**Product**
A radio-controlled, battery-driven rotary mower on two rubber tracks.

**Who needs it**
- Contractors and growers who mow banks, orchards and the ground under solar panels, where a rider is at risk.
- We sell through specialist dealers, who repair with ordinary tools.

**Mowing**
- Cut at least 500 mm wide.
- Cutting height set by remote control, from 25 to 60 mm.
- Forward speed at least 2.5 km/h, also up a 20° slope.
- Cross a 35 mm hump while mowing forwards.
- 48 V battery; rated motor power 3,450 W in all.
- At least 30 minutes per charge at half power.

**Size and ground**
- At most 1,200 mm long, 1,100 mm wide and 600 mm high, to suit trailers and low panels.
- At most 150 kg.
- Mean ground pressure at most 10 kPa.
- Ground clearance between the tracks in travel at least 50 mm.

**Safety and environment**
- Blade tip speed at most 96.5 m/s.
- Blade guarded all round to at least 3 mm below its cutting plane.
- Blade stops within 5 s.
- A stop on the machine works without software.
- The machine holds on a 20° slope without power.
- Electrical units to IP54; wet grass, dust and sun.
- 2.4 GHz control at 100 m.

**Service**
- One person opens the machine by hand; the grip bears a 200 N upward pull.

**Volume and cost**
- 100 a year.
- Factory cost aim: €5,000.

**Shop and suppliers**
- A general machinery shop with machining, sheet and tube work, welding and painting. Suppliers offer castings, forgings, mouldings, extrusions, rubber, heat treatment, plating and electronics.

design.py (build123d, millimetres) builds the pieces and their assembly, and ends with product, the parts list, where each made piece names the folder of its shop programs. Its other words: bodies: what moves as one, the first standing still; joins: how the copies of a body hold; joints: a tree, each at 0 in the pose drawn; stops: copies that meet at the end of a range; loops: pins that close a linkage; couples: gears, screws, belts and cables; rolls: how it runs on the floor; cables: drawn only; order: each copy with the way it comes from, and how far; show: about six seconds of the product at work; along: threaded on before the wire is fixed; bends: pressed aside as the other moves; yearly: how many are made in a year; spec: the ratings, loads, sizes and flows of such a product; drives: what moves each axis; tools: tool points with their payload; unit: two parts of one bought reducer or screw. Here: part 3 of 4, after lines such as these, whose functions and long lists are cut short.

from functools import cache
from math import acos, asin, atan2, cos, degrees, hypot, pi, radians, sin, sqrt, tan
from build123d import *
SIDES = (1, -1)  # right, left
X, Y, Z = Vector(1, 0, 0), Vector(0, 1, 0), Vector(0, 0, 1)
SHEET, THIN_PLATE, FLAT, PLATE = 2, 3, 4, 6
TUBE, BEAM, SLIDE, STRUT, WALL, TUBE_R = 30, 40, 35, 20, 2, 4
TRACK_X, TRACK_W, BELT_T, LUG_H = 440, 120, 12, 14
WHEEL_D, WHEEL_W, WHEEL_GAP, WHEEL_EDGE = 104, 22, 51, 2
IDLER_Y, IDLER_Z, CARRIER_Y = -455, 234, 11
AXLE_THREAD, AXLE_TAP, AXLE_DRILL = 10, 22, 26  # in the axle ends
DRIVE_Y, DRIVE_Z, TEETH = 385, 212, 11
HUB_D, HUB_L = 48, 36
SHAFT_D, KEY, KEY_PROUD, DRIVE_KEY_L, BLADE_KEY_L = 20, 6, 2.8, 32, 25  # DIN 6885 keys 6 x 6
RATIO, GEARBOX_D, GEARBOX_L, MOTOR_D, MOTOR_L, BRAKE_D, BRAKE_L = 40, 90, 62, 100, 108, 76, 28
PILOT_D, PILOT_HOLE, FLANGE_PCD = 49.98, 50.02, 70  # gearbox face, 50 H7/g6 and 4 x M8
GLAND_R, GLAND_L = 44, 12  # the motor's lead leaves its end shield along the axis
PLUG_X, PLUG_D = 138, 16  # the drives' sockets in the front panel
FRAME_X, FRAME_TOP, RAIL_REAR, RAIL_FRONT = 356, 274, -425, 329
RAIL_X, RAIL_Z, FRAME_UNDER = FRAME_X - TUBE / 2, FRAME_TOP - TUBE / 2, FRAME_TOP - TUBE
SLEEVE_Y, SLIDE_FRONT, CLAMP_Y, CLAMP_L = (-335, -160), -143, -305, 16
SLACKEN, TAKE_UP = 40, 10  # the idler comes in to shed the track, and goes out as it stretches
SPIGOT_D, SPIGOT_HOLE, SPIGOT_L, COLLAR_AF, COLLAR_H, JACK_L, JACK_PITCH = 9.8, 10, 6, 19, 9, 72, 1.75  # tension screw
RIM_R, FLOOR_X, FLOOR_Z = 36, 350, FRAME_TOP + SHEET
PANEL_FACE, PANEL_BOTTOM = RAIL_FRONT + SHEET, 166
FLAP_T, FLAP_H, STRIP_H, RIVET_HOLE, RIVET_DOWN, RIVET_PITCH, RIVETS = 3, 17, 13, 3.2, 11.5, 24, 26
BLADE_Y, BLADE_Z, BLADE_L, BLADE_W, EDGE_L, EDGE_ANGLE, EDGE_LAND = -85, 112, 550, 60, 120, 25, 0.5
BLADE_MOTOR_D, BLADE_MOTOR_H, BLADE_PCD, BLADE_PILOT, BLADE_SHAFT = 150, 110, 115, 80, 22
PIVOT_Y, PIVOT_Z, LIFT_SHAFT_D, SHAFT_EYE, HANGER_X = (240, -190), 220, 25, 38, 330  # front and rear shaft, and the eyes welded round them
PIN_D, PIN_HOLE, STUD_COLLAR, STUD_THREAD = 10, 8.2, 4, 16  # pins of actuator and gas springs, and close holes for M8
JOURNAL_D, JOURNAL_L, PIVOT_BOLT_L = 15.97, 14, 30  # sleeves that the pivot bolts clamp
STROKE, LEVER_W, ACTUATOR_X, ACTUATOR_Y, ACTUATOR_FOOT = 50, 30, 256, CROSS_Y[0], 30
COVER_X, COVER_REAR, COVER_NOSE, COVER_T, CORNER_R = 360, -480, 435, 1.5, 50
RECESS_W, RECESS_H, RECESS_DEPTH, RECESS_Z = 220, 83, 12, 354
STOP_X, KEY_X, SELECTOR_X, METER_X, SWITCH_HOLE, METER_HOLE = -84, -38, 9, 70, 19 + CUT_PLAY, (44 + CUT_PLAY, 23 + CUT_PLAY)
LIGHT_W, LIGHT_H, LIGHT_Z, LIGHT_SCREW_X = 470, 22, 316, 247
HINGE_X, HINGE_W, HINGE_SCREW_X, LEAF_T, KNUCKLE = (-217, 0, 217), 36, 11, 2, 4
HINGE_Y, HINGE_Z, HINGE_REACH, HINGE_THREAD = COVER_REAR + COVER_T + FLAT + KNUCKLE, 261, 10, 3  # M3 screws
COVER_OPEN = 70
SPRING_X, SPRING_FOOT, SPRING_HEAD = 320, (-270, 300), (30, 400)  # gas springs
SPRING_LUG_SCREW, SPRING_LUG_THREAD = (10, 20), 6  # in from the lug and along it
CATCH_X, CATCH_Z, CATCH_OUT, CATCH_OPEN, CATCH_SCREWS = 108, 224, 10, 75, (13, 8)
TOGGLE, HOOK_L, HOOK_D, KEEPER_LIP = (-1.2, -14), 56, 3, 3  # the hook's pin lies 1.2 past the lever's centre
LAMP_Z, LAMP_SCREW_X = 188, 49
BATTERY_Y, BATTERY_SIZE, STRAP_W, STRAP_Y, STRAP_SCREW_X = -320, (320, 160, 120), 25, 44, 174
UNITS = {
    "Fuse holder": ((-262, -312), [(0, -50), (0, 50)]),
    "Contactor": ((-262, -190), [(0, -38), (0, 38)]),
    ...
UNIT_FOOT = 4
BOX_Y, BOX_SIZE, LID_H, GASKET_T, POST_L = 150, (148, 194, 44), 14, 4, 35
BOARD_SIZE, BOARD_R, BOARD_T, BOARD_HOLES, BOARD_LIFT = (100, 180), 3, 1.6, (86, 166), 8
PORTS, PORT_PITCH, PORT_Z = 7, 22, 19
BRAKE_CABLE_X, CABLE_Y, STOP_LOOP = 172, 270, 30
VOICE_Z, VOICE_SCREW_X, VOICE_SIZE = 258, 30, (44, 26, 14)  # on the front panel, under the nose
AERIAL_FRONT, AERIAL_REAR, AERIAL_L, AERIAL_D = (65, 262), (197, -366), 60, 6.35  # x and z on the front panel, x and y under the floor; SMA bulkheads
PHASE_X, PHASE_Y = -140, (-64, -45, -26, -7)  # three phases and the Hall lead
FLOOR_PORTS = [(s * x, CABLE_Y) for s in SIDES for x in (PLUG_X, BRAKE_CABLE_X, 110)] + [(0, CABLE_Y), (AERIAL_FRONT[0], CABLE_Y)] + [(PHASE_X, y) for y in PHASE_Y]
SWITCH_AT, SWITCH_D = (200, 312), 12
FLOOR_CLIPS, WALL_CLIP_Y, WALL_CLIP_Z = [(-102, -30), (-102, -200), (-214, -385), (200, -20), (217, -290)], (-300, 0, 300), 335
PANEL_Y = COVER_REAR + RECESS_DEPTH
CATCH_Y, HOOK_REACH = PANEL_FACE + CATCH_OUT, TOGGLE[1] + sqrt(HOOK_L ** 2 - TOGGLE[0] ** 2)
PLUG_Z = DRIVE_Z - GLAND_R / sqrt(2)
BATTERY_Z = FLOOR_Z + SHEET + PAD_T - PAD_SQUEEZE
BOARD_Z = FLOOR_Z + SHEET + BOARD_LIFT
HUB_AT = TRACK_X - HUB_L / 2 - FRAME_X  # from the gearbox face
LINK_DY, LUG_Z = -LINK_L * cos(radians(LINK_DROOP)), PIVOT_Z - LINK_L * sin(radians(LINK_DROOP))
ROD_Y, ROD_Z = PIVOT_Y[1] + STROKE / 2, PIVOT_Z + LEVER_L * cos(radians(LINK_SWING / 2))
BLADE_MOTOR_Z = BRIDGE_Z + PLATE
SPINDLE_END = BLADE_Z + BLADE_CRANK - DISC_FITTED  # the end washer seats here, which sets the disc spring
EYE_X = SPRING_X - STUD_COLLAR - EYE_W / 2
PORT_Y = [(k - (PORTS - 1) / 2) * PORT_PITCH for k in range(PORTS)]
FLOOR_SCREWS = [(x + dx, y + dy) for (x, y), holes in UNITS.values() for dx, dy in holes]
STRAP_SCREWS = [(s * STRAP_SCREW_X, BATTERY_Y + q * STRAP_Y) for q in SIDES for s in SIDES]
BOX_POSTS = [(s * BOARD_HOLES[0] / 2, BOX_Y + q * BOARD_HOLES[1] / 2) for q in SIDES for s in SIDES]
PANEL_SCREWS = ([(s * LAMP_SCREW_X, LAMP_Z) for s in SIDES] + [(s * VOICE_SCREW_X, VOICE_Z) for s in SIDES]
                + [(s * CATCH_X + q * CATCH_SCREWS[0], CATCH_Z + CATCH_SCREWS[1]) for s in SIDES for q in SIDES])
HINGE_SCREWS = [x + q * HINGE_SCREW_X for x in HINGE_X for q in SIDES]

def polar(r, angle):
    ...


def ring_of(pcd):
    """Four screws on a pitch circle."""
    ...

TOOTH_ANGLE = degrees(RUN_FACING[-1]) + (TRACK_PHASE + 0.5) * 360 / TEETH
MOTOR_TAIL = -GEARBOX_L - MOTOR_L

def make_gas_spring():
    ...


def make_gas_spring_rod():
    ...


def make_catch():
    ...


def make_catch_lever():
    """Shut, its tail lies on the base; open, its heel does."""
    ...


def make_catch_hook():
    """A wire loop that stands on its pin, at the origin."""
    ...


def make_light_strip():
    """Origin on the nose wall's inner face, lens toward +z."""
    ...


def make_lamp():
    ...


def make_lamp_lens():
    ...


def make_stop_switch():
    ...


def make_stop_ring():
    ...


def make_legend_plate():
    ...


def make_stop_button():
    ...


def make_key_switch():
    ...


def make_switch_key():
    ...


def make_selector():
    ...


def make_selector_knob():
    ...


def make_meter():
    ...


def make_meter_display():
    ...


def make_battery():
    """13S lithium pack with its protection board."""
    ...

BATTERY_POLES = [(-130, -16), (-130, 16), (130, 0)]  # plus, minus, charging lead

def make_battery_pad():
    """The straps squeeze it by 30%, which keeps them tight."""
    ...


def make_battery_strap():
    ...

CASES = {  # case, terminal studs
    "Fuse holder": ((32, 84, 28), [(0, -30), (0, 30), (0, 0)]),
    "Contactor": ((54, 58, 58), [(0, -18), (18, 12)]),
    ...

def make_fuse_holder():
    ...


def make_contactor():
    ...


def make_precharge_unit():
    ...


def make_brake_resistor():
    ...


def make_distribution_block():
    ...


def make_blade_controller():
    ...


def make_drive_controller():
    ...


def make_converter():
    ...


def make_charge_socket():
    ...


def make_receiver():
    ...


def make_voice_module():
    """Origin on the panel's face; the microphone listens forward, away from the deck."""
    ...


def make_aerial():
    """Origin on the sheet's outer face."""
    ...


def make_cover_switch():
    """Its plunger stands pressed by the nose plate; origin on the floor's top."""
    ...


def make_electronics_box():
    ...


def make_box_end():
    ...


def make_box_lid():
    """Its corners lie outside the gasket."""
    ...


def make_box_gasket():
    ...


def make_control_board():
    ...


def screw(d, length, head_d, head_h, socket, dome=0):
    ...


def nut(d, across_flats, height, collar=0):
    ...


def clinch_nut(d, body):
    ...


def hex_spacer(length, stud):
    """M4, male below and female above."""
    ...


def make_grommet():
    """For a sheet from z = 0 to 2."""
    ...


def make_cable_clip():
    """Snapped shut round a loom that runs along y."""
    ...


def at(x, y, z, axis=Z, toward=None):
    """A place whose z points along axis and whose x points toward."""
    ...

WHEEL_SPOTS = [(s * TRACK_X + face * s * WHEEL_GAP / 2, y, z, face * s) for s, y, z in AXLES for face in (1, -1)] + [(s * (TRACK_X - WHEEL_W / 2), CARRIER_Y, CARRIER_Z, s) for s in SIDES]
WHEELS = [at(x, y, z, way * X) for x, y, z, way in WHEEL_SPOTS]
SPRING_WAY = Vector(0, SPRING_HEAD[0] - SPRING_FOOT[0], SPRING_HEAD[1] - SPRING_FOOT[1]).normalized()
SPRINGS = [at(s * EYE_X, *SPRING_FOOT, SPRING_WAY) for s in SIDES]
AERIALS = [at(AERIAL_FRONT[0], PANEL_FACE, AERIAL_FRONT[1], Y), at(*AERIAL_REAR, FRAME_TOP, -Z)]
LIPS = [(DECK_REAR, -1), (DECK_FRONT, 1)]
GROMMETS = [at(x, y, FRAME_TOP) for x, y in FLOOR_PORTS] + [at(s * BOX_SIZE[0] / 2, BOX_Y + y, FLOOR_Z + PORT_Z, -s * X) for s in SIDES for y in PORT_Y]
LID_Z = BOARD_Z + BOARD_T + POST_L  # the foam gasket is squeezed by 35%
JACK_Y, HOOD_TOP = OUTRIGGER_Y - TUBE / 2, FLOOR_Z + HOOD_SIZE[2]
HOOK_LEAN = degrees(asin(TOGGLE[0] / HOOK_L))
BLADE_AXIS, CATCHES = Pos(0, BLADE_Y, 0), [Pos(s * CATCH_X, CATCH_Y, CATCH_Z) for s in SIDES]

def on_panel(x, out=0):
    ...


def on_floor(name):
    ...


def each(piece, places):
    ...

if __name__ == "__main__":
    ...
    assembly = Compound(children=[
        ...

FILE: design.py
        *each(screw(HINGE_THREAD, 5, 5.6, 2.4, 2, 0.8), [at(x, HINGE_Y + way * (KNUCKLE - LEAF_T), HINGE_Z - way * HINGE_REACH, -way * Y) for way in (-1, 1) for x in HINGE_SCREWS]),  # Hinge screw
        *each(make_gas_spring(), SPRINGS),  # Gas spring
        *each(make_gas_spring_rod(), SPRINGS),  # Gas spring rod
        *each(make_catch(), CATCHES),  # Catch
        *each(make_catch_lever(), CATCHES),  # Catch lever
        *each(make_catch_hook(), [place * Pos(0, *TOGGLE) * Rot(HOOK_LEAN, 0, 0) for place in CATCHES]),  # Catch hook
        at(0, COVER_NOSE - COVER_T, LIGHT_Z, Y) * make_light_strip(),  # Light strip-1
        *each(screw(4, 12, 8, 3.1, 2.5, 1.2), [at(s * LIGHT_SCREW_X, COVER_NOSE, LIGHT_Z, Y) for s in SIDES]),  # Light screw
        *each(nut(4, 7, 3.2, 1.8), [at(s * LIGHT_SCREW_X, COVER_NOSE - COVER_T - UNIT_FOOT, LIGHT_Z, -Y) for s in SIDES]),  # Light nut
        at(0, PANEL_FACE, LAMP_Z, Y) * make_lamp(),  # Lamp-1
        at(0, PANEL_FACE, LAMP_Z, Y) * make_lamp_lens(),  # Lamp lens-1
        *each(screw(4, 10, 7.6, 2.2, 2.5, 1.2), [at(x, PANEL_FACE + (UNIT_FOOT if z in (LAMP_Z, VOICE_Z) else SHEET), z, Y) for x, z in PANEL_SCREWS]),  # Panel screw
        on_panel(STOP_X) * make_stop_switch(),  # Stop switch-1
        on_panel(STOP_X) * make_stop_ring(),  # Stop ring-1
        on_panel(STOP_X) * make_stop_button(),  # Stop button-1
        *each(make_legend_plate(), [on_panel(x) for x in (KEY_X, SELECTOR_X)]),  # Legend plate
        on_panel(KEY_X) * make_key_switch(),  # Key switch-1
        on_panel(KEY_X) * make_switch_key(),  # Switch key-1
        on_panel(SELECTOR_X) * make_selector(),  # Selector-1
        on_panel(SELECTOR_X) * make_selector_knob(),  # Selector knob-1
        *each(nut(19, 22, 4), [on_panel(x, -COVER_T - 4) for x in (STOP_X, KEY_X, SELECTOR_X)]),  # Panel nut
        on_panel(METER_X) * make_meter(),  # Meter-1
        on_panel(METER_X) * make_meter_display(),  # Meter display-1

        Location((0, BATTERY_Y, FLOOR_Z + SHEET)) * make_battery_pad(),  # Battery pad-1
        Location((0, BATTERY_Y, BATTERY_Z)) * make_battery(),  # Battery-1
        *each(make_battery_strap(), [Pos(0, BATTERY_Y + q * STRAP_Y, FLOOR_Z) for q in SIDES]),  # Battery strap
        on_floor("Fuse holder") * make_fuse_holder(),  # Fuse holder-1
        on_floor("Contactor") * make_contactor(),  # Contactor-1
        on_floor("Precharge unit") * make_precharge_unit(),  # Precharge unit-1
        on_floor("Brake resistor") * make_brake_resistor(),  # Brake resistor-1
        on_floor("Distribution block") * make_distribution_block(),  # Distribution block-1
        on_floor("Blade controller") * make_blade_controller(),  # Blade controller-1
        on_floor("Drive controller") * make_drive_controller(),  # Drive controller-1
        on_floor("Converter") * make_converter(),  # Converter-1
        on_floor("Charge socket") * make_charge_socket(),  # Charge socket-1
        on_floor("Receiver") * make_receiver(),  # Receiver-1
        *each(make_aerial(), AERIALS),  # Aerial
        *each(nut(AERIAL_D, 8, 2), [place * Pos(0, 0, -SHEET - 2) for place in AERIALS]),  # Aerial nut
        at(0, PANEL_FACE, VOICE_Z, Y) * make_voice_module(),  # Voice module-1
        *each(screw(5, 10, 8.5, 5, 4), [Pos(*p, FLOOR_Z + UNIT_FOOT) for p in FLOOR_SCREWS] + [Pos(*p, FLOOR_Z + SHEET) for p in STRAP_SCREWS]),  # Floor screw
        *each(clinch_nut(5, 8.7), [at(*p, FRAME_TOP, -Z) for p in FLOOR_SCREWS + STRAP_SCREWS]),  # Floor nut
        *each(clinch_nut(4, 7.9), [at(*p, FRAME_TOP, -Z) for p in BOX_POSTS] + [at(x, RAIL_FRONT, z, -Y) for x, z in PANEL_SCREWS]),  # Small clinch nut
        Location((*SWITCH_AT, FLOOR_Z)) * make_cover_switch(),  # Cover switch-1
        at(*SWITCH_AT, FRAME_TOP, -Z) * nut(SWITCH_D, 14, 3),  # Switch nut-1
        Location((0, BOX_Y, FLOOR_Z)) * make_electronics_box(),  # Electronics box-1
        *each(make_box_end(), [at(0, BOX_Y + q * (BOX_SIZE[1] / 2 - SHEET), FLOOR_Z, q * Y, -q * X) for q in SIDES]),  # Box end
        *each(hex_spacer(BOARD_LIFT, 6), [Pos(*p, FLOOR_Z + SHEET) for p in BOX_POSTS]),  # Board spacer
        Location((0, BOX_Y, BOARD_Z)) * make_control_board(),  # Control board-1
        *each(hex_spacer(POST_L, 7), [Pos(*p, BOARD_Z + BOARD_T) for p in BOX_POSTS]),  # Lid spacer
        Location((0, BOX_Y, LID_Z - GASKET_T)) * make_box_gasket(),  # Box gasket-1
        at(0, BOX_Y, LID_Z + SHEET, -Z) * make_box_lid(),  # Box lid-1
        *each(screw(4, 8, 8, 3.1, 2.5, 1.2), [Pos(*p, LID_Z + SHEET) for p in BOX_POSTS]),  # Lid screw
        *each(make_grommet(), GROMMETS),  # Grommet
        *each(make_cable_clip(), [Pos(*p, FLOOR_Z) for p in FLOOR_CLIPS] + [at(COVER_X - COVER_T, y, WALL_CLIP_Z, -X, Z) for y in WALL_CLIP_Y]),  # Cable clip
    ])


# ---- The product ----

def n(piece, *numbers):
    return [f"{piece}-{k}" for k in numbers or (1,)]


def upto(piece, last, first=1):
    return n(piece, *range(first, last + 1))


def ones(*pieces):
    return [f"{piece}-1" for piece in pieces]


def made(material, finish, *names, **more):
    return {name: {"folder": name.lower().replace(" ", "_"), "material": material, "finish": finish, **more} for name in names}


def bought(what, finish, grams=None, **more):
    return {"bought": what, "finish": finish, **({"grams": grams} if grams else {}), **more}


def thread(male, d, pitch, start, end):
    return {"male": male, "d": d, "pitch": pitch, "from": list(start), "to": list(end)}


def along_z(male, d, pitch, start, end, places=((0, 0),)):
    return [thread(male, d, pitch, (*p, start), (*p, end)) for p in places]


S235, BLACK, ZINC = "mild steel S235", "black paint", "zinc steel"
GEARMOTOR = "planetary gearbox motor 40:1, brushed 48 V 350 W 3000 rpm, IP55, with 12 V spring brake and hand release"
BLADE_DRIVE = "brushless motor 48 V 2750 W 3000 rpm, IP55, with Hall sensors and fan"
ACTUATOR = "linear actuator 12 V 36 W 1500 N, stroke 50, IP65, self-locking, static load 3000 N, with fork ends, limit switches and potentiometer"
DRIVE_CONNECTOR = "keyed bayonet connector, 4 poles, 25 A, IP67, panel socket and plug"
SEALED_BEARING, OUTBOARD_BEARING = "double-row angular contact ball bearing 3202-2RS, 15 x 35 x 15.9", "deep groove ball bearing 6004-2RS, 20 x 42 x 12"
GAS_SPRING, HINGE, CATCH = "gas spring 8/18, 150 N, stroke 200, with eyes", "butt hinge 36 x 30 x 2, stainless", "adjustable toggle draw latch 1000 N, red grip"
LAMP, STOP, KEY_SWITCH = "LED work lamp 12 V 6 W, IP67", "emergency stop switch 19 mm, 2 NC, 5 A, IP65", "key switch 19 mm, 60 V 5 A, IP65"
SELECTOR, METER = "selector switch 19 mm, 2 positions, 5 A, IP65", "battery meter 48 V 0.2 W, snap-in, potted, IP65"
OUTPUT_END, BLADE_TIP = HUB_AT + HUB_L - 1, SPINDLE_END - BLADE_MOTOR_Z

# Screws that have neither a lock nut nor a locking patch are fitted with thread locker.
PIECES = {
    **made(S235, BLACK, "Rail", "Cross tube", "Post", "Arm", "Strut", "Wheel beam", "Sleeve", "Outrigger", "Side plate", "Gusset", "Motor plate", "Front panel",
           "Motor guard", "Floor", "Shaft hanger", "Actuator lug", "Battery tray", "Axle boss", "Slide", "Slide cap", "Deck", "Baffle",
           "Motor ring", "Deck lug", "Clamp strip", "Battery strap", "Outrigger brace", "Motor hood", "Hood end", "Coaming", "Deck stop", "Skid", "Motor bridge", "Bridge end"),
    **made(S235, BLACK, "Spring lug", threads=along_z(False, SPRING_LUG_THREAD, 1, 0, FLAT, [(-SPRING_LUG_SCREW[0], q * SPRING_LUG_SCREW[1]) for q in SIDES])),
    **made(S235, BLACK, "Rear rim", threads=[thread(False, HINGE_THREAD, 0.5, (x, 0, HINGE_Z - HINGE_REACH - FRAME_UNDER), (x, FLAT, HINGE_Z - HINGE_REACH - FRAME_UNDER)) for x in HINGE_SCREWS]),
    **made(S235, BLACK, "Carrier axle"),
    **made("structural steel S355", BLACK, "Lift shaft", "Lift link", "Lift lever"),
    **made(S235, ZINC, "End washer"),
    **made("steel C45", ZINC, "Axle", "Tension screw", "Blade hub"),
    **made("stainless steel 420", "stainless steel", "Shaft spacer", "Pivot sleeve"),
    **made("acetal (POM)", "#34373c plastic", "Wheel"),
    **made("cast steel", "#2b2d30 paint", "Sprocket"),
    **made("aluminium 6061-T6", "black anodised", "Bearing housing", "Wheel hub"),
    **made("alloy steel 42CrMo4", "blackened steel", "Blade"),
    **made("rubber EPDM", "black rubber", "Rear flap", "Front flap"),
    **made("foam", "black rubber", "Battery pad", "Box gasket", "Cover seal", "Lever seal"),  # closed-cell EPDM
    **made("steel DC01", "white paint", "Roof", "Facet", "Side wall", "Rear wall", "Nose wall", "Recess", "Nose plate"),
    **made(S235, "white paint", "Hinge bar", "Spring ear", "Keeper"),
    **made("stainless steel 304", "stainless steel", "Handle"),
    **made("aluminium 5052-H32", "aluminium", "Electronics box", "Box end", "Box lid"),
    **made("FR4", "green", "Control board"),
    "Track": bought("rubber track 120 x 58 x 40 with steel cores and cords", "#2e2f31 rubber", 7000, material="rubber NR"),
    "Wheel bearing outer": bought(SEALED_BEARING, "steel", 44), "Wheel bearing inner": bought(SEALED_BEARING, "steel", 22),
    "Drive bearing outer": bought(OUTBOARD_BEARING, "steel", 46), "Drive bearing inner": bought(OUTBOARD_BEARING, "steel", 23),
    "Circlip": bought("circlip DIN 472 35 x 1.5", "blackened steel", material="spring steel", flexible=True),
    "Screw clip": {"bought": "DIN6799 8"}, "Pin clip": {"bought": "DIN6799 8"},
    "Clevis pin": bought("grooved clevis pin 10 x 24, for a DIN 6799 clip", ZINC, material="steel C45"),

    "Friction washer": bought("mower blade friction washer 22.4 x 60 x 2", "#5a4632 plastic", material="phenolic laminate"),
    "Disc spring": bought("disc spring DIN 2093 B 45, 45 x 22.4 x 1.75, free height 3.05", "blackened steel", material="spring steel"),
    "Shaft seal": bought("shaft seal DIN 3760 25 x 42 x 7", "black rubber", 12, material="rubber NBR"),
    **{name: bought(f"parallel key DIN 6885 A 6 x 6 x {length}", "steel", material="steel C45") for name, length in (("Drive key", DRIVE_KEY_L), ("Blade key", BLADE_KEY_L))},
    "Bush": bought("flanged sintered bronze bush 16 x 20 x 12", "bronze", material="sintered bronze"),
    "Weld nut": bought("weld nut DIN 929 M12", BLACK, material=S235, threads=along_z(False, 12, 1.75, 0, 10)),
    "Clamp nut": bought("weld nut DIN 929 M8", BLACK, material=S235, threads=along_z(False, 8, 1.25, 0, 6.5)),
    "Jam nut": {"bought": "ISO4035 M12"}, "Pivot nut": {"bought": "ISO7040 M8"}, "Clamp screw": {"bought": "ISO4017 M8x16"}, "Lug screw": {"bought": "ISO4762 M6x8"},
    "Handle collar": {"bought": "ISO4035 M6"}, "Handle nut": {"bought": "ISO7040 M6"},
    **{name: bought(f"flange bolt DIN 6921 M8 x {length}, 10.9, with thread-locking patch", ZINC, material="bolt steel 23MnB4", threads=along_z(True, 8, 1.25, 0, -length))
       for name, length in (("Pivot bolt", PIVOT_BOLT_L), ("End bolt", 20), ("Motor bolt", 20))},
    "Wheel bolt": bought("flanged button screw ISO 7380-2 M10 x 20, 10.9, with thread-locking patch", "blackened steel", material="bolt steel 23MnB4", threads=along_z(True, AXLE_THREAD, 1.5, 0, -20)),
    "Spring stud": bought("gas spring eye stud 10 x 18, M8 x 16, with hexagon collar", ZINC, material="steel C45", threads=along_z(True, 8, 1.25, 0, -STUD_THREAD)),
    "Gearbox screw": {"bought": "ISO4762 M8x30"}, "Floor screw": {"bought": "ISO4762 M5x10"}, "Panel screw": {"bought": "ISO7380 M4x10"},
    "Hinge screw": {"bought": "ISO7045 M3x5"}, "Light screw": {"bought": "ISO7045 M4x12"}, "Light nut": {"bought": "ISO10511 M4"},
    "Lid screw": bought("sealing screw M4 x 8, pan head with O-ring", "stainless steel", material="stainless steel 304", threads=along_z(True, 4, 0.7, 0, -8)),
    "Floor nut": {"bought": "CLINCH M5"}, "Small clinch nut": {"bought": "CLINCH M4"},
    "Rivet": {"bought": "RIVET 3x7.5"}, "Buffer": {"bought": "FOOT 20x10"},
    **{name: bought(f"hex spacer M4 x {length:.0f}, male-female", "brass", material="brass C360", threads=along_z(True, 4, 0.7, 0, -stud) + along_z(False, 4, 0.7, length, length - 6.5))
       for name, length, stud in (("Board spacer", BOARD_LIFT, 6), ("Lid spacer", POST_L, 7))},
    "Cable clip": bought("self-adhesive cable clip 14 x 16, latching", "black plastic", material="PA6"),
    "Grommet": bought("rubber grommet 9 x 14 x 2 with sealing membrane", "black rubber", material="rubber EPDM"),
    "Gearbox": bought(GEARMOTOR, BLACK, 1700, threads=along_z(False, 8, 1.25, 0, -18, ring_of(FLANGE_PCD))),
    "Gearbox output": bought(GEARMOTOR, "steel", 900, threads=along_z(False, 8, 1.25, OUTPUT_END, OUTPUT_END - AXLE_TAP)),
    "Drive motor": bought(GEARMOTOR, BLACK, 1700), "Drive rotor": bought(GEARMOTOR, "copper", 1200), "Drive brake": bought(GEARMOTOR, BLACK, 600),
    "Drive socket": bought(DRIVE_CONNECTOR, "black plastic", 14, threads=along_z(True, PLUG_D, 1, 0, -10)), "Drive plug": bought(DRIVE_CONNECTOR, "black plastic", 18),
    "Socket nut": bought("panel nut M16 x 1", ZINC, 2, threads=along_z(False, PLUG_D, 1, 0, 3)),
    "Blade motor": bought(BLADE_DRIVE, "aluminium", 5200, threads=along_z(False, 8, 1.25, 0, 16, ring_of(BLADE_PCD))),
    "Blade rotor": bought(BLADE_DRIVE, "steel", 2900, threads=along_z(False, 8, 1.25, BLADE_TIP, BLADE_TIP + AXLE_TAP)),
    "Blade fan": bought(BLADE_DRIVE, "black plastic", 60), "Fan cowl": bought(BLADE_DRIVE, BLACK, 240),
    "Actuator": bought(ACTUATOR, "aluminium", 750), "Actuator rod": bought(ACTUATOR, "stainless steel", 120),
    "Gas spring": bought(GAS_SPRING, BLACK, 190), "Gas spring rod": bought(GAS_SPRING, "chrome", 130),
    "Hinge": bought(HINGE, "stainless steel", 12), "Hinge leaf": bought(HINGE, "stainless steel", 9),
    "Catch": bought(CATCH, "blackened steel", 28), "Catch lever": bought(CATCH, "#8e1c24 plastic", 16), "Catch hook": bought(CATCH, ZINC, 8),
    "Light strip": bought("LED light bar 12 V 8 W, opal lens, IP67", "#a9adb8 plastic", 190),
    "Lamp": bought(LAMP, "black plastic", 70), "Lamp lens": bought(LAMP, "#c9ced3 plastic", 10),
    "Stop switch": bought(STOP, "black plastic", 28, threads=along_z(True, 19, 1, 0, -16)), "Stop button": bought(STOP, "#c8202a plastic", 8),
    "Stop ring": bought("legend ring 19 x 42, yellow", "#e2b422 plastic", 1), "Legend plate": bought("legend plate 19 x 25, blank", "aluminium", 0.7),
    "Key switch": bought(KEY_SWITCH, "black plastic", 34, threads=along_z(True, 19, 1, 0, -16)), "Switch key": bought(KEY_SWITCH, "brass", 6),
    "Selector": bought(SELECTOR, "chrome", 28, threads=along_z(True, 19, 1, 0, -16)), "Selector knob": bought(SELECTOR, "black plastic", 3),
    "Panel nut": bought("panel nut M19 x 1", ZINC, 3, threads=along_z(False, 19, 1, 0, 4)),
    "Meter": bought(METER, "black plastic", 16, material="ABS"), "Meter display": bought(METER, "#5b5f5c plastic", 1),
    "Cover switch": bought("plunger door switch M12, 12 V 5 A, 8 mm travel, IP67", "black plastic", 14, threads=along_z(True, 12, 1, 0, -12)),
    "Switch nut": bought("panel nut M12 x 1", ZINC, 1.3, threads=along_z(False, 12, 1, 0, 3)),
    "Battery": bought("lithium battery pack 48 V 30 Ah IP65, with thermistor and protection board (BMS) 100 A, 150 A peak", "#1d2a44 plastic", 9500),
    "Fuse holder": bought("sealed fuse holder IP54 with terminal boots, ANL fuse 80 V 100 A and 5 A blade fuse tap", "#b3261e plastic", 130),
    "Contactor": bought("sealed DC contactor 48 V 100 A, coil 12 V 5 W, with auxiliary contact", "black plastic", 350),
    "Precharge unit": bought("potted precharge unit: 22 ohm 50 W resistor and 60 V 5 A relay, coil 12 V 0.5 W", "aluminium", 90),
    "Brake resistor": bought("aluminium-clad braking resistor 3.3 ohm 100 W, IP65", "aluminium", 170),
    "Distribution block": bought("sealed two-pole distribution block 150 A, IP54, with terminal boots and MIDI fuses 58 V 80 A and 40 A", "black plastic", 200),
    "Blade controller": bought("brushless motor controller 48 V 80 A, IP65, with brake chopper, and an enable input that brakes when it opens", "aluminium", 950),
    "Drive controller": bought("two-channel brushed motor controller 48 V 2 x 25 A, IP65, with enable input", "aluminium", 380),
    "Converter": bought("DC-DC converter 48 V to 12 V 120 W, IP67", "aluminium", 270),
    "Charge socket": bought("keyed charging socket 60 V, IP54, with sealing cap and 20 A fuse", "grey plastic", 50),
    "Receiver": bought("2.4 GHz radio receiver 5 V 0.3 W with failsafe and two aerial leads, potted", "black plastic", 25),
    "Aerial": bought("2.4 GHz rubber aerial on an SMA bulkhead, IP67", "black rubber", 8, threads=along_z(True, AERIAL_D, 0.7, 0, -8)),
    "Aerial nut": bought("SMA nut 1/4-36", "brass", 0.4, threads=along_z(False, AERIAL_D, 0.7, 0, 2)),
    "Voice module": bought("voice recognition module 5 V 0.5 W with microphone, IP54", "black plastic", 35),
}

# Copies by side: index 0 is the right track, 1 the left
HAND = ("right", "left")
WHEEL_NAMES = [f"{hand} {what} {face}" for hand in HAND for what in ("road wheel 1", "road wheel 2", "road wheel 3", "road wheel 4", "idler") for face in ("outer", "inner")] + [f"{hand} carrier roller" for hand in HAND]
WHEEL_SIDE = [0] * 10 + [1] * 10 + [0, 1]
WHEEL_COUNT = len(WHEELS)
PANEL_DEVICES = ones("Stop switch", "Stop ring", "Stop button", "Key switch", "Switch key", "Selector", "Selector knob", "Meter", "Meter display") + upto("Legend plate", 2) + upto("Panel nut", 3)
PANEL_NUTS = upto("Small clinch nut", len(BOX_POSTS + PANEL_SCREWS), len(BOX_POSTS) + 1)
LOOM_CLIPS, COVER_CLIPS = upto("Cable clip", len(FLOOR_CLIPS)), upto("Cable clip", len(FLOOR_CLIPS) + len(WALL_CLIP_Y), len(FLOOR_CLIPS) + 1)
COVER_SHELL = ones("Roof", "Rear wall", "Nose wall", "Recess", "Nose plate", "Hinge bar") + [c for p in ("Facet", "Side wall", "Spring ear", "Keeper") for c in upto(p, 2)]

BODIES = {
    "frame": ["Rail-1"],
    **{name: n("Wheel", k) + n("Wheel hub", k) + n("Wheel bearing outer", k) + n("Circlip", k) for k, name in enumerate(WHEEL_NAMES, 1)},
    **{f"{hand} sprocket": [c for p in ("Sprocket", "Gearbox output", "Drive key", "End washer", "End bolt", "Drive bearing inner") for c in n(p, k)] + n("Shaft spacer", 2 * k - 1, 2 * k) for k, hand in enumerate(HAND, 1)},
    **{f"{hand} rotor": n("Drive rotor", k) for k, hand in enumerate(HAND, 1)},
    **{f"{hand} slide": [c for p in ("Slide", "Slide cap", "Weld nut") for c in n(p, k)] + n("Axle boss", 5 * k) + n("Axle", 5 * k)
       + n("Wheel bearing inner", 10 * k - 1, 10 * k) + n("Wheel bolt", 10 * k - 1, 10 * k) for k, hand in enumerate(HAND, 1)},
    **{f"{hand} tension screw": n("Tension screw", k) + n("Screw clip", k) for k, hand in enumerate(HAND, 1)},
    **{f"{hand} jam nut": n("Jam nut", k) for k, hand in enumerate(HAND, 1)},
    **{f"{hand} clamp": n("Clamp screw", k) for k, hand in enumerate(HAND, 1)},
    "front links": n("Lift shaft", 1) + n("Lift link", 1, 2) + n("Bush", 5, 6) + n("Pivot sleeve", 1, 2) + n("Pivot bolt", 1, 2),
    "rear links": n("Lift shaft", 2) + n("Lift link", 3, 4) + n("Lift lever") + n("Bush", 7, 8) + n("Pivot sleeve", 3, 4) + n("Pivot bolt", 3, 4),
    "deck": ones("Deck", "Baffle", "Motor bridge", "Motor ring", "Rear flap", "Front flap", "Blade motor", "Fan cowl") + upto("Bridge end", 2) + upto("Skid", 2) + upto("Clamp strip", 2) + upto("Rivet", 2 * RIVETS)
    + [c for p in ("Deck lug", "Motor bolt", "Pivot nut") for c in upto(p, 4)] + upto("Pivot sleeve", 8, 5) + upto("Pivot bolt", 8, 5),
    "blade": ones("Blade", "Blade hub", "Blade rotor", "Blade fan", "Blade key", "Friction washer", "Disc spring") + n("End washer", 3) + n("End bolt", 3),
    "actuator": n("Actuator") + n("Clevis pin", 2) + n("Pin clip", 2), "actuator rod": ones("Actuator rod", "Clevis pin", "Pin clip"),
    "cover": COVER_SHELL + PANEL_DEVICES + COVER_CLIPS + ones("Handle", "Light strip") + upto("Hinge leaf", 3) + upto("Hinge screw", 6) + n("Spring stud", 3, 4) + n("Pivot nut", 7, 8) + n("Pin clip", 5, 6)
    + [c for p in ("Handle collar", "Handle nut", "Buffer", "Light screw", "Light nut") for c in upto(p, 2)],
    **{f"{hand} spring rod": n("Gas spring rod", k) for k, hand in enumerate(HAND, 1)},
    **{f"{hand} spring tube": n("Gas spring", k) for k, hand in enumerate(HAND, 1)},
    **{f"{hand} catch": n("Catch lever", k) for k, hand in enumerate(HAND, 1)},
    **{f"{hand} hook": n("Catch hook", k) for k, hand in enumerate(HAND, 1)},
}


def join(how, piece, *others):
    return [[piece, other, how] for other in others]


# Frame, slides, deck and lift shafts are MIG welded; the cover and the electronics box are TIG welded
JOINS = [
    *[j for k in (1, 2) for j in (
        join("weld", f"Rail-{k}", *upto("Cross tube", 3), *n("Post", 2 * k - 1, 2 * k), *n("Shaft hanger", k, k + 2), f"Side plate-{k}", f"Motor plate-{k}", f"Outrigger brace-{k}", *ones("Front panel", "Rear rim", "Floor"))
        + join("weld", f"Post-{2 * k - 1}", *n("Arm", 3 * k - 2, 3 * k), f"Strut-{2 * k - 1}", f"Gusset-{k}")
        + join("weld", f"Post-{2 * k}", f"Arm-{3 * k - 1}", f"Strut-{2 * k}")
        + join("weld", f"Wheel beam-{k}", *n("Arm", 3 * k - 2, 3 * k - 1), *n("Strut", 2 * k - 1, 2 * k), f"Gusset-{k}", *upto("Axle boss", 5 * k - 1, 5 * k - 4))
        + join("weld", f"Sleeve-{k}", f"Arm-{3 * k}", f"Clamp nut-{k}") + join("weld", f"Outrigger-{k}", f"Outrigger brace-{k}")
        + join("weld", f"Side plate-{k}", f"Outrigger-{k}", f"Carrier axle-{k}")
        + join("weld", f"Motor guard-{k}", f"Motor plate-{k}", "Front panel-1")
        + join("weld", f"Motor plate-{k}", "Front panel-1")
        + join("weld", f"Slide-{k}", f"Axle boss-{5 * k}", f"Slide cap-{k}") + join("weld", f"Slide cap-{k}", f"Weld nut-{k}")
        + join("weld", f"Lift shaft-{k}", *n("Lift link", 2 * k - 1, 2 * k))
        + join("weld", f"Facet-{k}", *ones("Roof", "Rear wall"), f"Side wall-{k}", f"Spring ear-{k}")
        + join("weld", f"Side wall-{k}", *ones("Rear wall", "Nose wall", "Nose plate"))
        + join("weld", f"Keeper-{k}", "Nose plate-1")
        + join("weld", f"Hood end-{k}", *ones("Motor hood", "Floor")) + join("weld", f"Box end-{k}", "Electronics box-1")
        + join("press", f"Bearing housing-{k}", f"Shaft seal-{k}")
        + join("glue", f"Buffer-{k}", "Nose plate-1"))],
    *join("weld", "Floor-1", *ones("Rear rim", "Front panel", "Battery tray", "Motor hood", "Actuator lug"), *upto("Coaming", 2), *upto("Cross tube", 3)), *join("weld", "Cross tube-3", *upto("Deck stop", 2)),
    *join("weld", "Deck-1", *ones("Baffle", "Motor bridge"), *upto("Bridge end", 2), *upto("Skid", 2), *upto("Deck lug", 4)),
    *join("weld", "Motor bridge-1", "Motor ring-1", *upto("Bridge end", 2)), *join("weld", "Lift shaft-2", "Lift lever-1"),
    *join("weld", "Roof-1", *ones("Rear wall", "Nose wall")), *join("weld", "Rear wall-1", *ones("Recess", "Hinge bar")), *join("weld", "Nose wall-1", "Nose plate-1"),
    *[j for k in range(1, WHEEL_COUNT + 1) for j in join("press", f"Wheel hub-{k}", f"Wheel-{k}", f"Wheel bearing outer-{k}")],
    *[[f"Bush-{k}", f"Shaft hanger-{k}", "press"] for k in range(1, 5)], *[[f"Bush-{k + 4}", f"Lift link-{k}", "press"] for k in range(1, 5)],
    *join("press", "Floor-1", *upto("Floor nut", len(FLOOR_SCREWS + STRAP_SCREWS)), *upto("Small clinch nut", 4)),
    *join("press", "Front panel-1", *PANEL_NUTS),
    *join("snap", "Recess-1", "Meter-1"),
    *join("glue", "Meter-1", "Meter display-1"), *join("glue", "Lamp-1", "Lamp lens-1"),  # these come sealed in by their makers
    *join("glue", "Box lid-1", "Box gasket-1"), *join("glue", "Battery tray-1", "Battery pad-1"), *join("glue", "Side wall-1", *COVER_CLIPS),
    *join("glue", "Floor-1", *LOOM_CLIPS, "Cover seal-1", *upto("Lever seal", 2)),
]


def hinge(name, on, point, axis=(1, 0, 0), moves=None, **more):
    return {"name": name, "type": "hinge", "on": on, "moves": moves or name, "at": list(point), "axis": list(axis), **more}


def slide(name, on, moves, point, axis, **more):
    return {"name": name, "type": "slide", "on": on, "moves": moves, "at": list(point), "axis": list(axis), **more}


def catches(lever, clear=0):
    """Both levers opened so far, each hook in its keeper or swung out from there."""
    pin = TOGGLE[0] * cos(radians(lever)) - TOGGLE[1] * sin(radians(lever))
    hook = round(degrees(asin(pin / HOOK_L)) - HOOK_LEAN - lever - clear, 1)
    return {f"{hand} {part}": angle for hand in HAND for part, angle in (("catch", lever), ("hook", hook))}


JACK_TURN, TAKE_UP_TURN = 360 * SLACKEN / JACK_PITCH, 360 * TAKE_UP / JACK_PITCH
FORWARD = (-1, 0, 0)  # a wheel that turns about this rolls forward
JOINTS = [
    *[hinge(f"{hand} drive", "frame", (s * TRACK_X, DRIVE_Y, DRIVE_Z), FORWARD, f"{hand} sprocket") for s, hand in zip(SIDES, HAND)],
    *[hinge(f"{hand} rotor", "frame", (s * (FRAME_X - GEARBOX_L), DRIVE_Y, DRIVE_Z), FORWARD) for s, hand in zip(SIDES, HAND)],
    *[slide(f"{hand} tension", "frame", f"{hand} slide", (s * TRACK_X, SLEEVE_Y[0], IDLER_Z), (0, -1, 0), range=[-SLACKEN, TAKE_UP]) for s, hand in zip(SIDES, HAND)],
    *[hinge(f"{hand} tension screw", "frame", (s * TRACK_X, JACK_Y, IDLER_Z), (0, 1, 0), range=[-JACK_TURN, TAKE_UP_TURN], after={f"{hand} jam nut": JACK_TURN, f"{hand} clamp": 360}, holds_by=[f"Jam nut-{k}", f"Weld nut-{k}"])
      for k, (s, hand) in enumerate(zip(SIDES, HAND), 1)],
    *[{**hinge(f"{hand} jam nut", f"{hand} tension screw", (s * TRACK_X, SLIDE_FRONT, IDLER_Z), (0, 1, 0), range=[0, JACK_TURN]), "type": "screw", "pitch": JACK_PITCH} for s, hand in zip(SIDES, HAND)],
    *[{**hinge(f"{hand} clamp", "frame", (s * (TRACK_X + BEAM / 2), CLAMP_Y, IDLER_Z), (s, 0, 0), range=[0, 360]), "type": "screw", "pitch": 1.25} for s, hand in zip(SIDES, HAND)],
    *[hinge(name, f"{HAND[side]} slide" if "idler" in name else "frame", (x + way * WHEEL_W / 2, y, z), FORWARD) for name, side, (x, y, z, way) in zip(WHEEL_NAMES, WHEEL_SIDE, WHEEL_SPOTS)],
    hinge("front links", "frame", (0, PIVOT_Y[0], PIVOT_Z)), hinge("rear links", "frame", (0, PIVOT_Y[1], PIVOT_Z)),
    hinge("deck", "rear links", (0, PIVOT_Y[1] + LINK_DY, LUG_Z)),
    hinge("actuator", "frame", (ACTUATOR_X, ACTUATOR_Y, ROD_Z)),
    slide("lift", "actuator", "actuator rod", (ACTUATOR_X, ACTUATOR_Y + 100, ROD_Z), (0, 1, 0), range=[-STROKE, 0]),
    hinge("blade", "deck", (0, BLADE_Y, BLADE_MOTOR_Z), (0, 0, -1)),
    # A catch stays shut past its toggle's centre; opened, it lifts its hook over the keeper's lip, and the hook is swung clear
    *[hinge(f"{hand} catch", "frame", (s * CATCH_X, CATCH_Y, CATCH_Z), range=[0, CATCH_OPEN], holds_by=[f"Catch lever-{k}", f"Catch-{k}"]) for k, (s, hand) in enumerate(zip(SIDES, HAND), 1)],
    *[hinge(f"{hand} hook", f"{hand} catch", (s * CATCH_X, CATCH_Y + TOGGLE[0], CATCH_Z + TOGGLE[1]), slack=True) for s, hand in zip(SIDES, HAND)],
    hinge("cover", "frame", (0, HINGE_Y, HINGE_Z), range=[0, COVER_OPEN], after=catches(CATCH_OPEN, 35), holds_by=["Gas spring rod-1", "Gas spring-1"]),
    *[hinge(f"{hand} spring foot", "frame", (s * EYE_X, *SPRING_FOOT), moves=f"{hand} spring rod") for s, hand in zip(SIDES, HAND)],
    *[slide(f"{hand} spring", f"{hand} spring rod", f"{hand} spring tube", (s * EYE_X, *SPRING_FOOT), SPRING_WAY) for s, hand in zip(SIDES, HAND)],
]


def put(copies, way, travel=100, **more):
    return {"put": copies, "from": list(way), "travel": travel, **more}


def via(copies, *moves):
    return {"put": copies, "path": [list(move) for move in moves]}


def group(name, first, *steps):
    return {"group": name, "steps": [{"put": first}, *steps]}


def side_frame(k, s):
    """Posts, arms, beam and plates of one side, welded on from outside."""
    out = s * X
    return [
        put(n("Post", 2 * k - 1, 2 * k), -Z), put(n("Shaft hanger", k, k + 2), -Z, 200), put(n("Deck stop", k), -Z, 200),
        put(n("Side plate", k), out), put(n("Carrier axle", k), out), put(n("Outrigger", k), out), put(n("Outrigger brace", k), Z),
        put(upto("Arm", 3 * k, 3 * k - 2), out, 150),
        group(f"beam {k}", n("Wheel beam", k), put(upto("Axle boss", 5 * k - 1, 5 * k - 4), out)), put([f"@beam {k}"], out),
        put(n("Strut", 2 * k - 1, 2 * k), out, 150), put(n("Gusset", k), -Y, 200),
        put(n("Motor guard", k), Y, 150), put(n("Motor plate", k), out, 150),
    ]


def running_gear(k, s):
    out, first = s * X, 10 * k - 9
    outer, inner = [*range(first, first + 10, 2), 20 + k], list(range(first + 1, first + 10, 2))
    return [
        put(n("Tension screw", k), -Y, 600), put(n("Screw clip", k), out), put(n("Jam nut", k), -Y, 600),
        group(f"slide {k}", n("Slide", k), put(n("Axle boss", 5 * k), out), put(n("Slide cap", k), Y), put(n("Weld nut", k), Y)), put([f"@slide {k}"], -Y, 400), put(n("Clamp screw", k), out),
        put(upto("Axle", 5 * k, 5 * k - 4), out, 120),
        *[step for w in outer + inner for step in (
            group(f"wheel {w}", n("Wheel", w), *[put(copies, WHEEL_SPOTS[w - 1][3] * X, 40) for copies in (n("Wheel hub", w), n("Wheel bearing outer", w) + n("Wheel bearing inner", w), n("Circlip", w))]),
            put([f"@wheel {w}"], out) if w in outer else via([f"@wheel {w}"], -20 * out, -150 * Y if w == inner[-1] else -150 * Z))],
        put(n("Wheel bolt", *outer), out), via(n("Wheel bolt", *inner[:-1]), -30 * out, -150 * Z), via(n("Wheel bolt", inner[-1]), -30 * out, -150 * Y),
    ]


def track_drive(k, s):
    out = s * X
    return [
        via([c for p in ("Gearbox", "Gearbox output", "Drive motor", "Drive rotor", "Drive brake") for c in n(p, k)], -306 * out, 200 * Y),
        put(n("Shaft spacer", 2 * k - 1), out, 150),
        group(f"housing {k}", n("Bearing housing", k), put(n("Drive bearing outer", k) + n("Drive bearing inner", k), out), put(n("Shaft seal", k), out)), put([f"@housing {k}"], out, 150),
        put(upto("Gearbox screw", 4 * k, 4 * k - 3), out, 150), put(n("Shaft spacer", 2 * k), out),
        put(n("Drive key", k), (0, *polar(1, TOOTH_ANGLE)), 150), put(n("Sprocket", k), out), put(n("End washer", k), out), put(n("End bolt", k), out),
    ]


def gas_spring(k, s):
    """Pinned to the cover and to its lug, which the cover brings down on the floor."""
    out, down = s * X, -300 * Z
    return [
        via(n("Spring stud", k + 2), -20 * out, down), via(n("Pivot nut", k + 6), 14 * out, down), via(n("Gas spring", k) + n("Gas spring rod", k), -24 * out, down),
        group(f"spring lug {k}", n("Spring lug", k), put(n("Spring stud", k), -out), put(n("Pivot nut", k + 4), out)), via([f"@spring lug {k}"], 20 * out, down),
        via(n("Pin clip", k + 2, k + 4), 20 * Z, -40 * out, down),
    ]


def deck_pivots(k, s):
    out = s * X
    return [
        *[step for piece in ("Pivot sleeve", "Pivot bolt") for step in (via(n(piece, k + 4), -50 * out, 200 * Y, -200 * Z), via(n(piece, k + 6), -50 * out, -300 * Y))],
        via(n("Pivot nut", k, k + 2), 20 * out, -150 * Z),
    ]


FLOOR_GROMMETS = len(FLOOR_PORTS)
ORDER = [
    {"put": n("Rail", 1)}, put(upto("Cross tube", 3), -X), put(n("Rail", 2), -X), put(n("Rear rim"), -Y),
    group("front panel", n("Front panel"), put(PANEL_NUTS, -Y, 20)), put(["@front panel"], Y),
    *side_frame(1, 1), *side_frame(2, -1),
    group("floor", n("Floor"), put(upto("Floor nut", len(FLOOR_SCREWS + STRAP_SCREWS)) + upto("Small clinch nut", 4), -Z, 20),
          put(ones("Battery tray", "Motor hood", "Actuator lug") + upto("Coaming", 2), Z), put(upto("Hood end", 2), Z)), put(["@floor"], Z),
    # The sleeves cover the rear hangers' axis, so they are welded on once the hangers are reamed in line
    *[put(n(piece, k), s * X) for k, s in enumerate(SIDES, 1) for piece in ("Sleeve", "Clamp nut")],
    *[via(n("Bush", k, k + 2), -20 * s * X, -200 * Z) for k, s in enumerate(SIDES, 1)],
    group("front links", n("Lift shaft", 1), put(n("Lift link", 1), X), put(n("Lift link", 2), -X), put(n("Bush", 5), X), put(n("Bush", 6), -X)),
    group("rear links", n("Lift shaft", 2), put(n("Lift lever"), X, 150), put(n("Lift link", 3), X), put(n("Lift link", 4), -X), put(n("Bush", 7), X), put(n("Bush", 8), -X)),
    put(["@front links"], -Z, 300), put(["@rear links"], -Z, 300),
    *[via(n(piece, k, k + 2), 35 * s * X, -200 * Z) for k, s in enumerate(SIDES, 1) for piece in ("Pivot sleeve", "Pivot bolt")],
    put(upto("Grommet", FLOOR_GROMMETS), Z),
    *track_drive(1, 1), *track_drive(2, -1), *running_gear(1, 1), *running_gear(2, -1),
    {"put": upto("Track", 2), "in_place": "wound"},  # endless: levered over the wheels with the slides drawn in
    *[put(n("Drive socket", k) + n("Drive plug", k), Y, 200) for k in (1, 2)], via(upto("Socket nut", 2), -25 * Y, -200 * Z),
    put(n("Aerial", 1), Y, 200), via(n("Aerial nut", 1), -20 * Y, -250 * Z), put(n("Aerial", 2), -Z, 250), put(n("Aerial nut", 2), Z),
    *[via(n("Lever seal", k), 10 * s * X, 100 * Z) for k, s in enumerate(SIDES, 1)], put(n("Cover seal"), Z),
    put(ones("Actuator", "Actuator rod"), Z), via(upto("Clevis pin", 2), -30 * X, 100 * Z), put(upto("Pin clip", 2), Z),
    put(LOOM_CLIPS, Z), put(n("Cover switch"), Z), put(n("Switch nut"), -Z, 200),
    put(ones(*UNITS), Z), put(n("Battery pad"), Z), put(n("Battery"), Z), put(upto("Battery strap", 2), Z, 200), put(upto("Floor screw", len(FLOOR_SCREWS + STRAP_SCREWS)), Z, 200),
    group("box", n("Electronics box"), put(upto("Box end", 2), Z), put(upto("Grommet", FLOOR_GROMMETS + PORTS, FLOOR_GROMMETS + 1), X), put(upto("Grommet", len(GROMMETS), FLOOR_GROMMETS + PORTS + 1), -X)), put(["@box"], Z, 200),
    put(upto("Board spacer", 4), Z, 200), put(n("Control board"), Z, 200), put(upto("Lid spacer", 4), Z, 200),
    group("lid", n("Box lid"), put(n("Box gasket"), -Z)), put(["@lid"], Z, 200), put(upto("Lid screw", 4), Z, 200),
    put(ones("Lamp", "Lamp lens"), Y, 200), put(n("Voice module"), Y, 200), put(upto("Panel screw", 4), Y, 200),
    group("cover", n("Roof"), put(n("Facet", 1), X), put(n("Facet", 2), -X), put(upto("Spring ear", 2), -Z, 200),
          group("rear wall", n("Rear wall"), put(n("Recess"), Y), put(n("Hinge bar"), Y)), put(["@rear wall"], -Y),
          put(n("Side wall", 1), X), put(n("Side wall", 2), -X), put(n("Nose wall"), Y),
          group("nose plate", n("Nose plate"), put(upto("Keeper", 2), -Z)), put(["@nose plate"], -Z),
          via(n("Light strip"), -200 * Y, -200 * Z), put(upto("Light screw", 2), Y), via(upto("Light nut", 2), -200 * Y, -200 * Z),
          group("handle", n("Handle"), put(upto("Handle collar", 2), Z)), put(["@handle"], -Z), via(upto("Handle nut", 2), 22 * Z, -200 * Y, -200 * Z), put(upto("Buffer", 2), -Z), via(COVER_CLIPS, -90 * X, -60 * Y, -200 * Z),
          put(n("Stop ring") + upto("Legend plate", 2), -Y), put(ones("Stop switch", "Stop button"), -Y), put(ones("Key switch", "Switch key"), -Y), put(ones("Selector", "Selector knob"), -Y), put(ones("Meter", "Meter display"), -Y),
          via(upto("Panel nut", 3), 60 * Y, -200 * Z),
          *[via(n("Hinge", k) + n("Hinge leaf", k), 20 * Y, -100 * Z) for k in (1, 2, 3)], via(upto("Hinge screw", 6), 30 * Y, -100 * Z),
          *gas_spring(1, 1), *gas_spring(2, -1)),
    put(["@cover"], Z, 300), put(upto("Hinge screw", 12, 7), -Y), put(upto("Lug screw", 4), -Z, 300),
    *[via(n("Catch", k) + n("Catch lever", k) + n("Catch hook", k), 4 * Z, 200 * Y) for k in (1, 2)], put(upto("Panel screw", 8, 5), Y, 200),
    group("deck", n("Deck"), put(n("Baffle") + upto("Skid", 2), -Z), put(n("Motor bridge") + upto("Deck lug", 4), Z), put(n("Motor ring") + upto("Bridge end", 2), Z),
          *[put(copies, way * Y) for k, (rubber, (_, way)) in enumerate(zip(("Rear flap", "Front flap"), LIPS)) for copies in (n(rubber), n("Clamp strip", k + 1), upto("Rivet", (k + 1) * RIVETS, k * RIVETS + 1))],
          group("blade motor", ones("Blade motor", "Blade rotor", "Blade fan", "Fan cowl"), put(n("Blade key"), Y)), put(["@blade motor"], Z), put(upto("Motor bolt", 4), -Z)),
    put(["@deck"], -Z, 350), *deck_pivots(1, 1), *deck_pivots(2, -1),
    *[put(copies, -Z, 150) for copies in (n("Blade hub"), n("Friction washer"), n("Blade"), n("Disc spring"), n("End washer", 3), n("End bolt", 3))],
]


def cable(d, finish, *corners):
    """Straight runs between corners (x, y, z), with bends of over three diameters; a fourth item names the body."""
    bodies, points = [c[3] if len(c) > 3 else "frame" for c in corners], [Vector(c[:3]) for c in corners]
    ways = [(b - a).normalized() for a, b in zip(points, points[1:])]
    through = [(bodies[0], points[0], ways[0])]
    for body, point, u, v in zip(bodies[1:], points[1:], ways, ways[1:]):
        cut = 3.3 * d * tan(radians(u.get_angle(v)) / 2)
        through += [(body, point - u * cut, u), (body, point + v * cut, v)]
    through.append((bodies[-1], points[-1], ways[-1]))
    return {"d": d, "finish": finish, "through": [[body, [round(v, 2) for v in point], [round(v, 3) for v in way]] for body, point, way in through]}


def stud(name, k):
    """Where a cable's lug sits on a unit's terminal stud."""
    (x, y), (size, studs) = UNITS[name][0], CASES[name]
    return x + studs[k][0], y + studs[k][1], FLOOR_Z + size[2] + 7


def pole(k):
    return BATTERY_POLES[k][0], BATTERY_Y + BATTERY_POLES[k][1], BATTERY_Z + BATTERY_SIZE[2] + 11


def port(side, k, turn_x, beside=0):
    """From a socket of the control board out through its grommet, as far as turn_x."""
    y, z = BOX_Y + PORT_Y[k] + beside, FLOOR_Z + PORT_Z
    return (side * (BOARD_SIZE[0] / 2 - 7), y, BOARD_Z + BOARD_T + 3), (side * (BOARD_SIZE[0] / 2 + 8), y, z), (side * turn_x, y, z)


def to_switch(x, side, z, loop=0):
    """Along the floor behind the battery, then in a slack bow past the hinge up to a switch; a loop runs so far beyond the switch and back."""
    bow = [(x - side * loop, -408, z), (x - side * loop, -414, RECESS_Z - 34, "cover")] if loop else [(x + side * 30, -414 + 6 * side, z)]
    return (side * 214, -425, z), (side * 150, -425, z), *bow, (x, -432, RECESS_Z - 40, "cover"), (x, -432, RECESS_Z - 8.5, "cover")


def floor_loom(k, z):
    """From a left socket back along the floor and round the battery's front corner."""
    x = FLOOR_CLIPS[0][0]
    return *port(-1, k, 5 * k - x), (x, 20, z), (x, -232, z), (-214, -232, z)


def to_socket(side):
    """Down through a grommet and forward into the back of a drive's socket."""
    return (side * PLUG_X, CABLE_Y, PLUG_Z - 2), (side * PLUG_X, PANEL_FACE - 20, PLUG_Z - 2)


RED, DARK, GREY = "#b3261e rubber", "black rubber", "grey rubber"
PORT_H = FLOOR_Z + PORT_Z
GLAND_Y, PHASE_Z, LIFT_MOTOR_Z = DRIVE_Y + GLAND_R / sqrt(2), BLADE_MOTOR_Z + 10, ROD_Z + 36
# Rails
#   48 V, 84 A at full load, 116 A for seconds: battery, 100 A fuse, contactor, distribution block, on 16 mm2. Both poles float from the frame.
#     Each lug has an insulating boot that isn't drawn
#     The precharge unit fills both controllers through 22 ohm for 1 s before the contactor closes. The board reads the auxiliary contact, and won't start on a welded contactor.
#     Blade motor, 66 A, 80 A peak: 80 A fuse and blade controller, on 10 mm2; its Hall lead ends there too. Braked, the blade's 1.8 kJ go into the resistor within 3 s.
#     Track motors, 9 A each, limited to 18 A: 40 A fuse and drive controller on 4 mm2, then 2 x 2.5 mm2 to a socket, and one lead with the brake's pair to each motor.
#   48 V, 3 A: the fuse's 5 A tap to the precharge unit, and through the key switch to converter and meter, whose minus leads come from the distribution block.
#   12 V, 7 A: converter, limited to 10 A, to the control board, which has four fuses.
#     5 A: lift actuator 3 A, on two relays. Its potentiometer gives the cutting height, and the blade is locked out above 70.
#     3 A, through the stop button and the cover switch: both brakes 0.8 A each, contactor coil 0.4 A, precharge and lift relays, and through the stop button's second
#       contact the enable inputs of both controllers. Either switch thus cuts all drives, brakes the blade and lets the track brakes close, without software.
#     2 A: light strip 0.7 A, lamp 0.5 A.
#     1 A: the board's regulators, 5 V 0.3 A for receiver and voice module, 3.3 V for controller, tilt sensor and potentiometer. The lamp selector is an input.
CABLES = [
    cable(8, RED, pole(0), (-200, -336, pole(0)[2]), (-200, -342, 311), stud("Fuse holder", 0)),
    cable(8, RED, stud("Fuse holder", 1), (-262, -262, 311), (-262, -236, 341), stud("Contactor", 0)),
    cable(8, RED, stud("Contactor", 1), (-224, -178, 341), (-202, -175, 303), stud("Distribution block", 1)),
    cable(3, RED, stud("Fuse holder", 2), (-238, -290, 311), (-226, -230, 318), (-226, -143, 311), (-262, -143, 305), stud("Precharge unit", 0)),
    cable(3, RED, stud("Precharge unit", 1), (-244, -138, 305), (-244, -152, 341), stud("Contactor", 1)),
    cable(8, DARK, pole(1), (-144, -224, pole(1)[2]), (-144, -224, 303), stud("Distribution block", 4)),
    cable(6, RED, stud("Distribution block", 3), (-176, -114, 303), (-215, -90, 321), stud("Blade controller", 0)),
    cable(6, DARK, stud("Distribution block", 7), (-144, -114, 303), (-189, -88, 321), stud("Blade controller", 1)),
    cable(4.5, RED, stud("Distribution block", 2), (-200, -155, 303), (-215, -86, 291), (-290, -86, 291), (-290, 84, 280), (-215, 84, 307), stud("Drive controller", 0)),
    cable(4.5, DARK, stud("Distribution block", 6), (-118, -155, 303), (-118, -100, 279), (-118, 20, 279), (-160, 70, 279), (-195, 88, 307), stud("Drive controller", 1)),
    *[cable(d, finish, (-173, y, 301), (PHASE_X, y, 301), (PHASE_X, y, 238), (-240, y - 20, 238), (-240, BLADE_Y + dy, PHASE_Z, "deck"), (-sqrt(72 ** 2 - dy ** 2), BLADE_Y + dy, PHASE_Z, "deck"))
      for y, dy, d, finish in zip(PHASE_Y, (-18, -6, 6, 18), (6, 6, 6, 4), ("#1f4fa8 rubber", "#2c8a3c rubber", "#d8b81e rubber", DARK))],
    cable(5, DARK, (-277, 30, 300), (-298, 30, 300), (-298, 190, 290), (-280, 215, 290), (-280, 237, 290)),  # to the brake resistor
    cable(7, DARK, stud("Drive controller", 2), (-253, 215, 307), (-PLUG_X, CABLE_Y, 307), *to_socket(-1)),
    cable(7, DARK, stud("Drive controller", 3), (-197, 205, 307), (-110, 257, 316), (90, 257, 316), (PLUG_X, CABLE_Y, 307), *to_socket(1)),
    *[cable(4, DARK, *port(s, 5, BRAKE_CABLE_X), (s * BRAKE_CABLE_X, CABLE_Y, PORT_H), (s * BRAKE_CABLE_X, CABLE_Y, 215), (s * PLUG_X, 292, PLUG_Z + 4), (s * PLUG_X, PANEL_FACE - 20, PLUG_Z + 4)) for s in SIDES],
    *[cable(8, DARK, (s * PLUG_X, PANEL_FACE + 34, PLUG_Z), (s * PLUG_X, GLAND_Y, PLUG_Z), (s * (FRAME_X + MOTOR_TAIL - GLAND_L), GLAND_Y, PLUG_Z)) for s in SIDES],
    cable(7, DARK, pole(2), (190, BATTERY_Y, pole(2)[2]), (205, -120, 320), (205, -60, 292), (252, -60, 292)),
    cable(4, RED, stud("Fuse holder", 2), (-226, -312, 311), (-220, -345, 284), *to_switch(KEY_X - 3, -1, 284)),
    cable(4, RED, (180, -207, 287), (180, -230, 287), (214, -250, 280), *to_switch(KEY_X + 3, 1, 280)),
    cable(3, DARK, stud("Distribution block", 5), (-124, -175, 303), (-100, -230, 303), (160, -230, 295), (160, -207, 290)),
    cable(3, RED, (KEY_X, -432, RECESS_Z + 8.5, "cover"), (KEY_X, -432, RECESS_Z + 28, "cover"), (METER_X, -436, RECESS_Z + 28, "cover"), (METER_X, -436, RECESS_Z, "cover"), (METER_X, PANEL_Y + 14, RECESS_Z, "cover")),
    cable(3, DARK, stud("Distribution block", 5), (-124, -180, 303), (-104, -226, 299), (180, -226, 299), (214, -250, 285), *to_switch(METER_X + 12, 1, 285)[:-1],
          (METER_X + 12, -432, RECESS_Z, "cover"), (METER_X + 12, PANEL_Y + 14, RECESS_Z, "cover")),
    cable(5, RED, *port(1, 0, 150), (196, 50, 280), (196, -100, 280), (180, -115, 287), (180, -133, 287)),
    cable(4, GREY, *port(1, 1, 106), (106, -30, 279), (140, -36, 285), (140, -56, 285)),
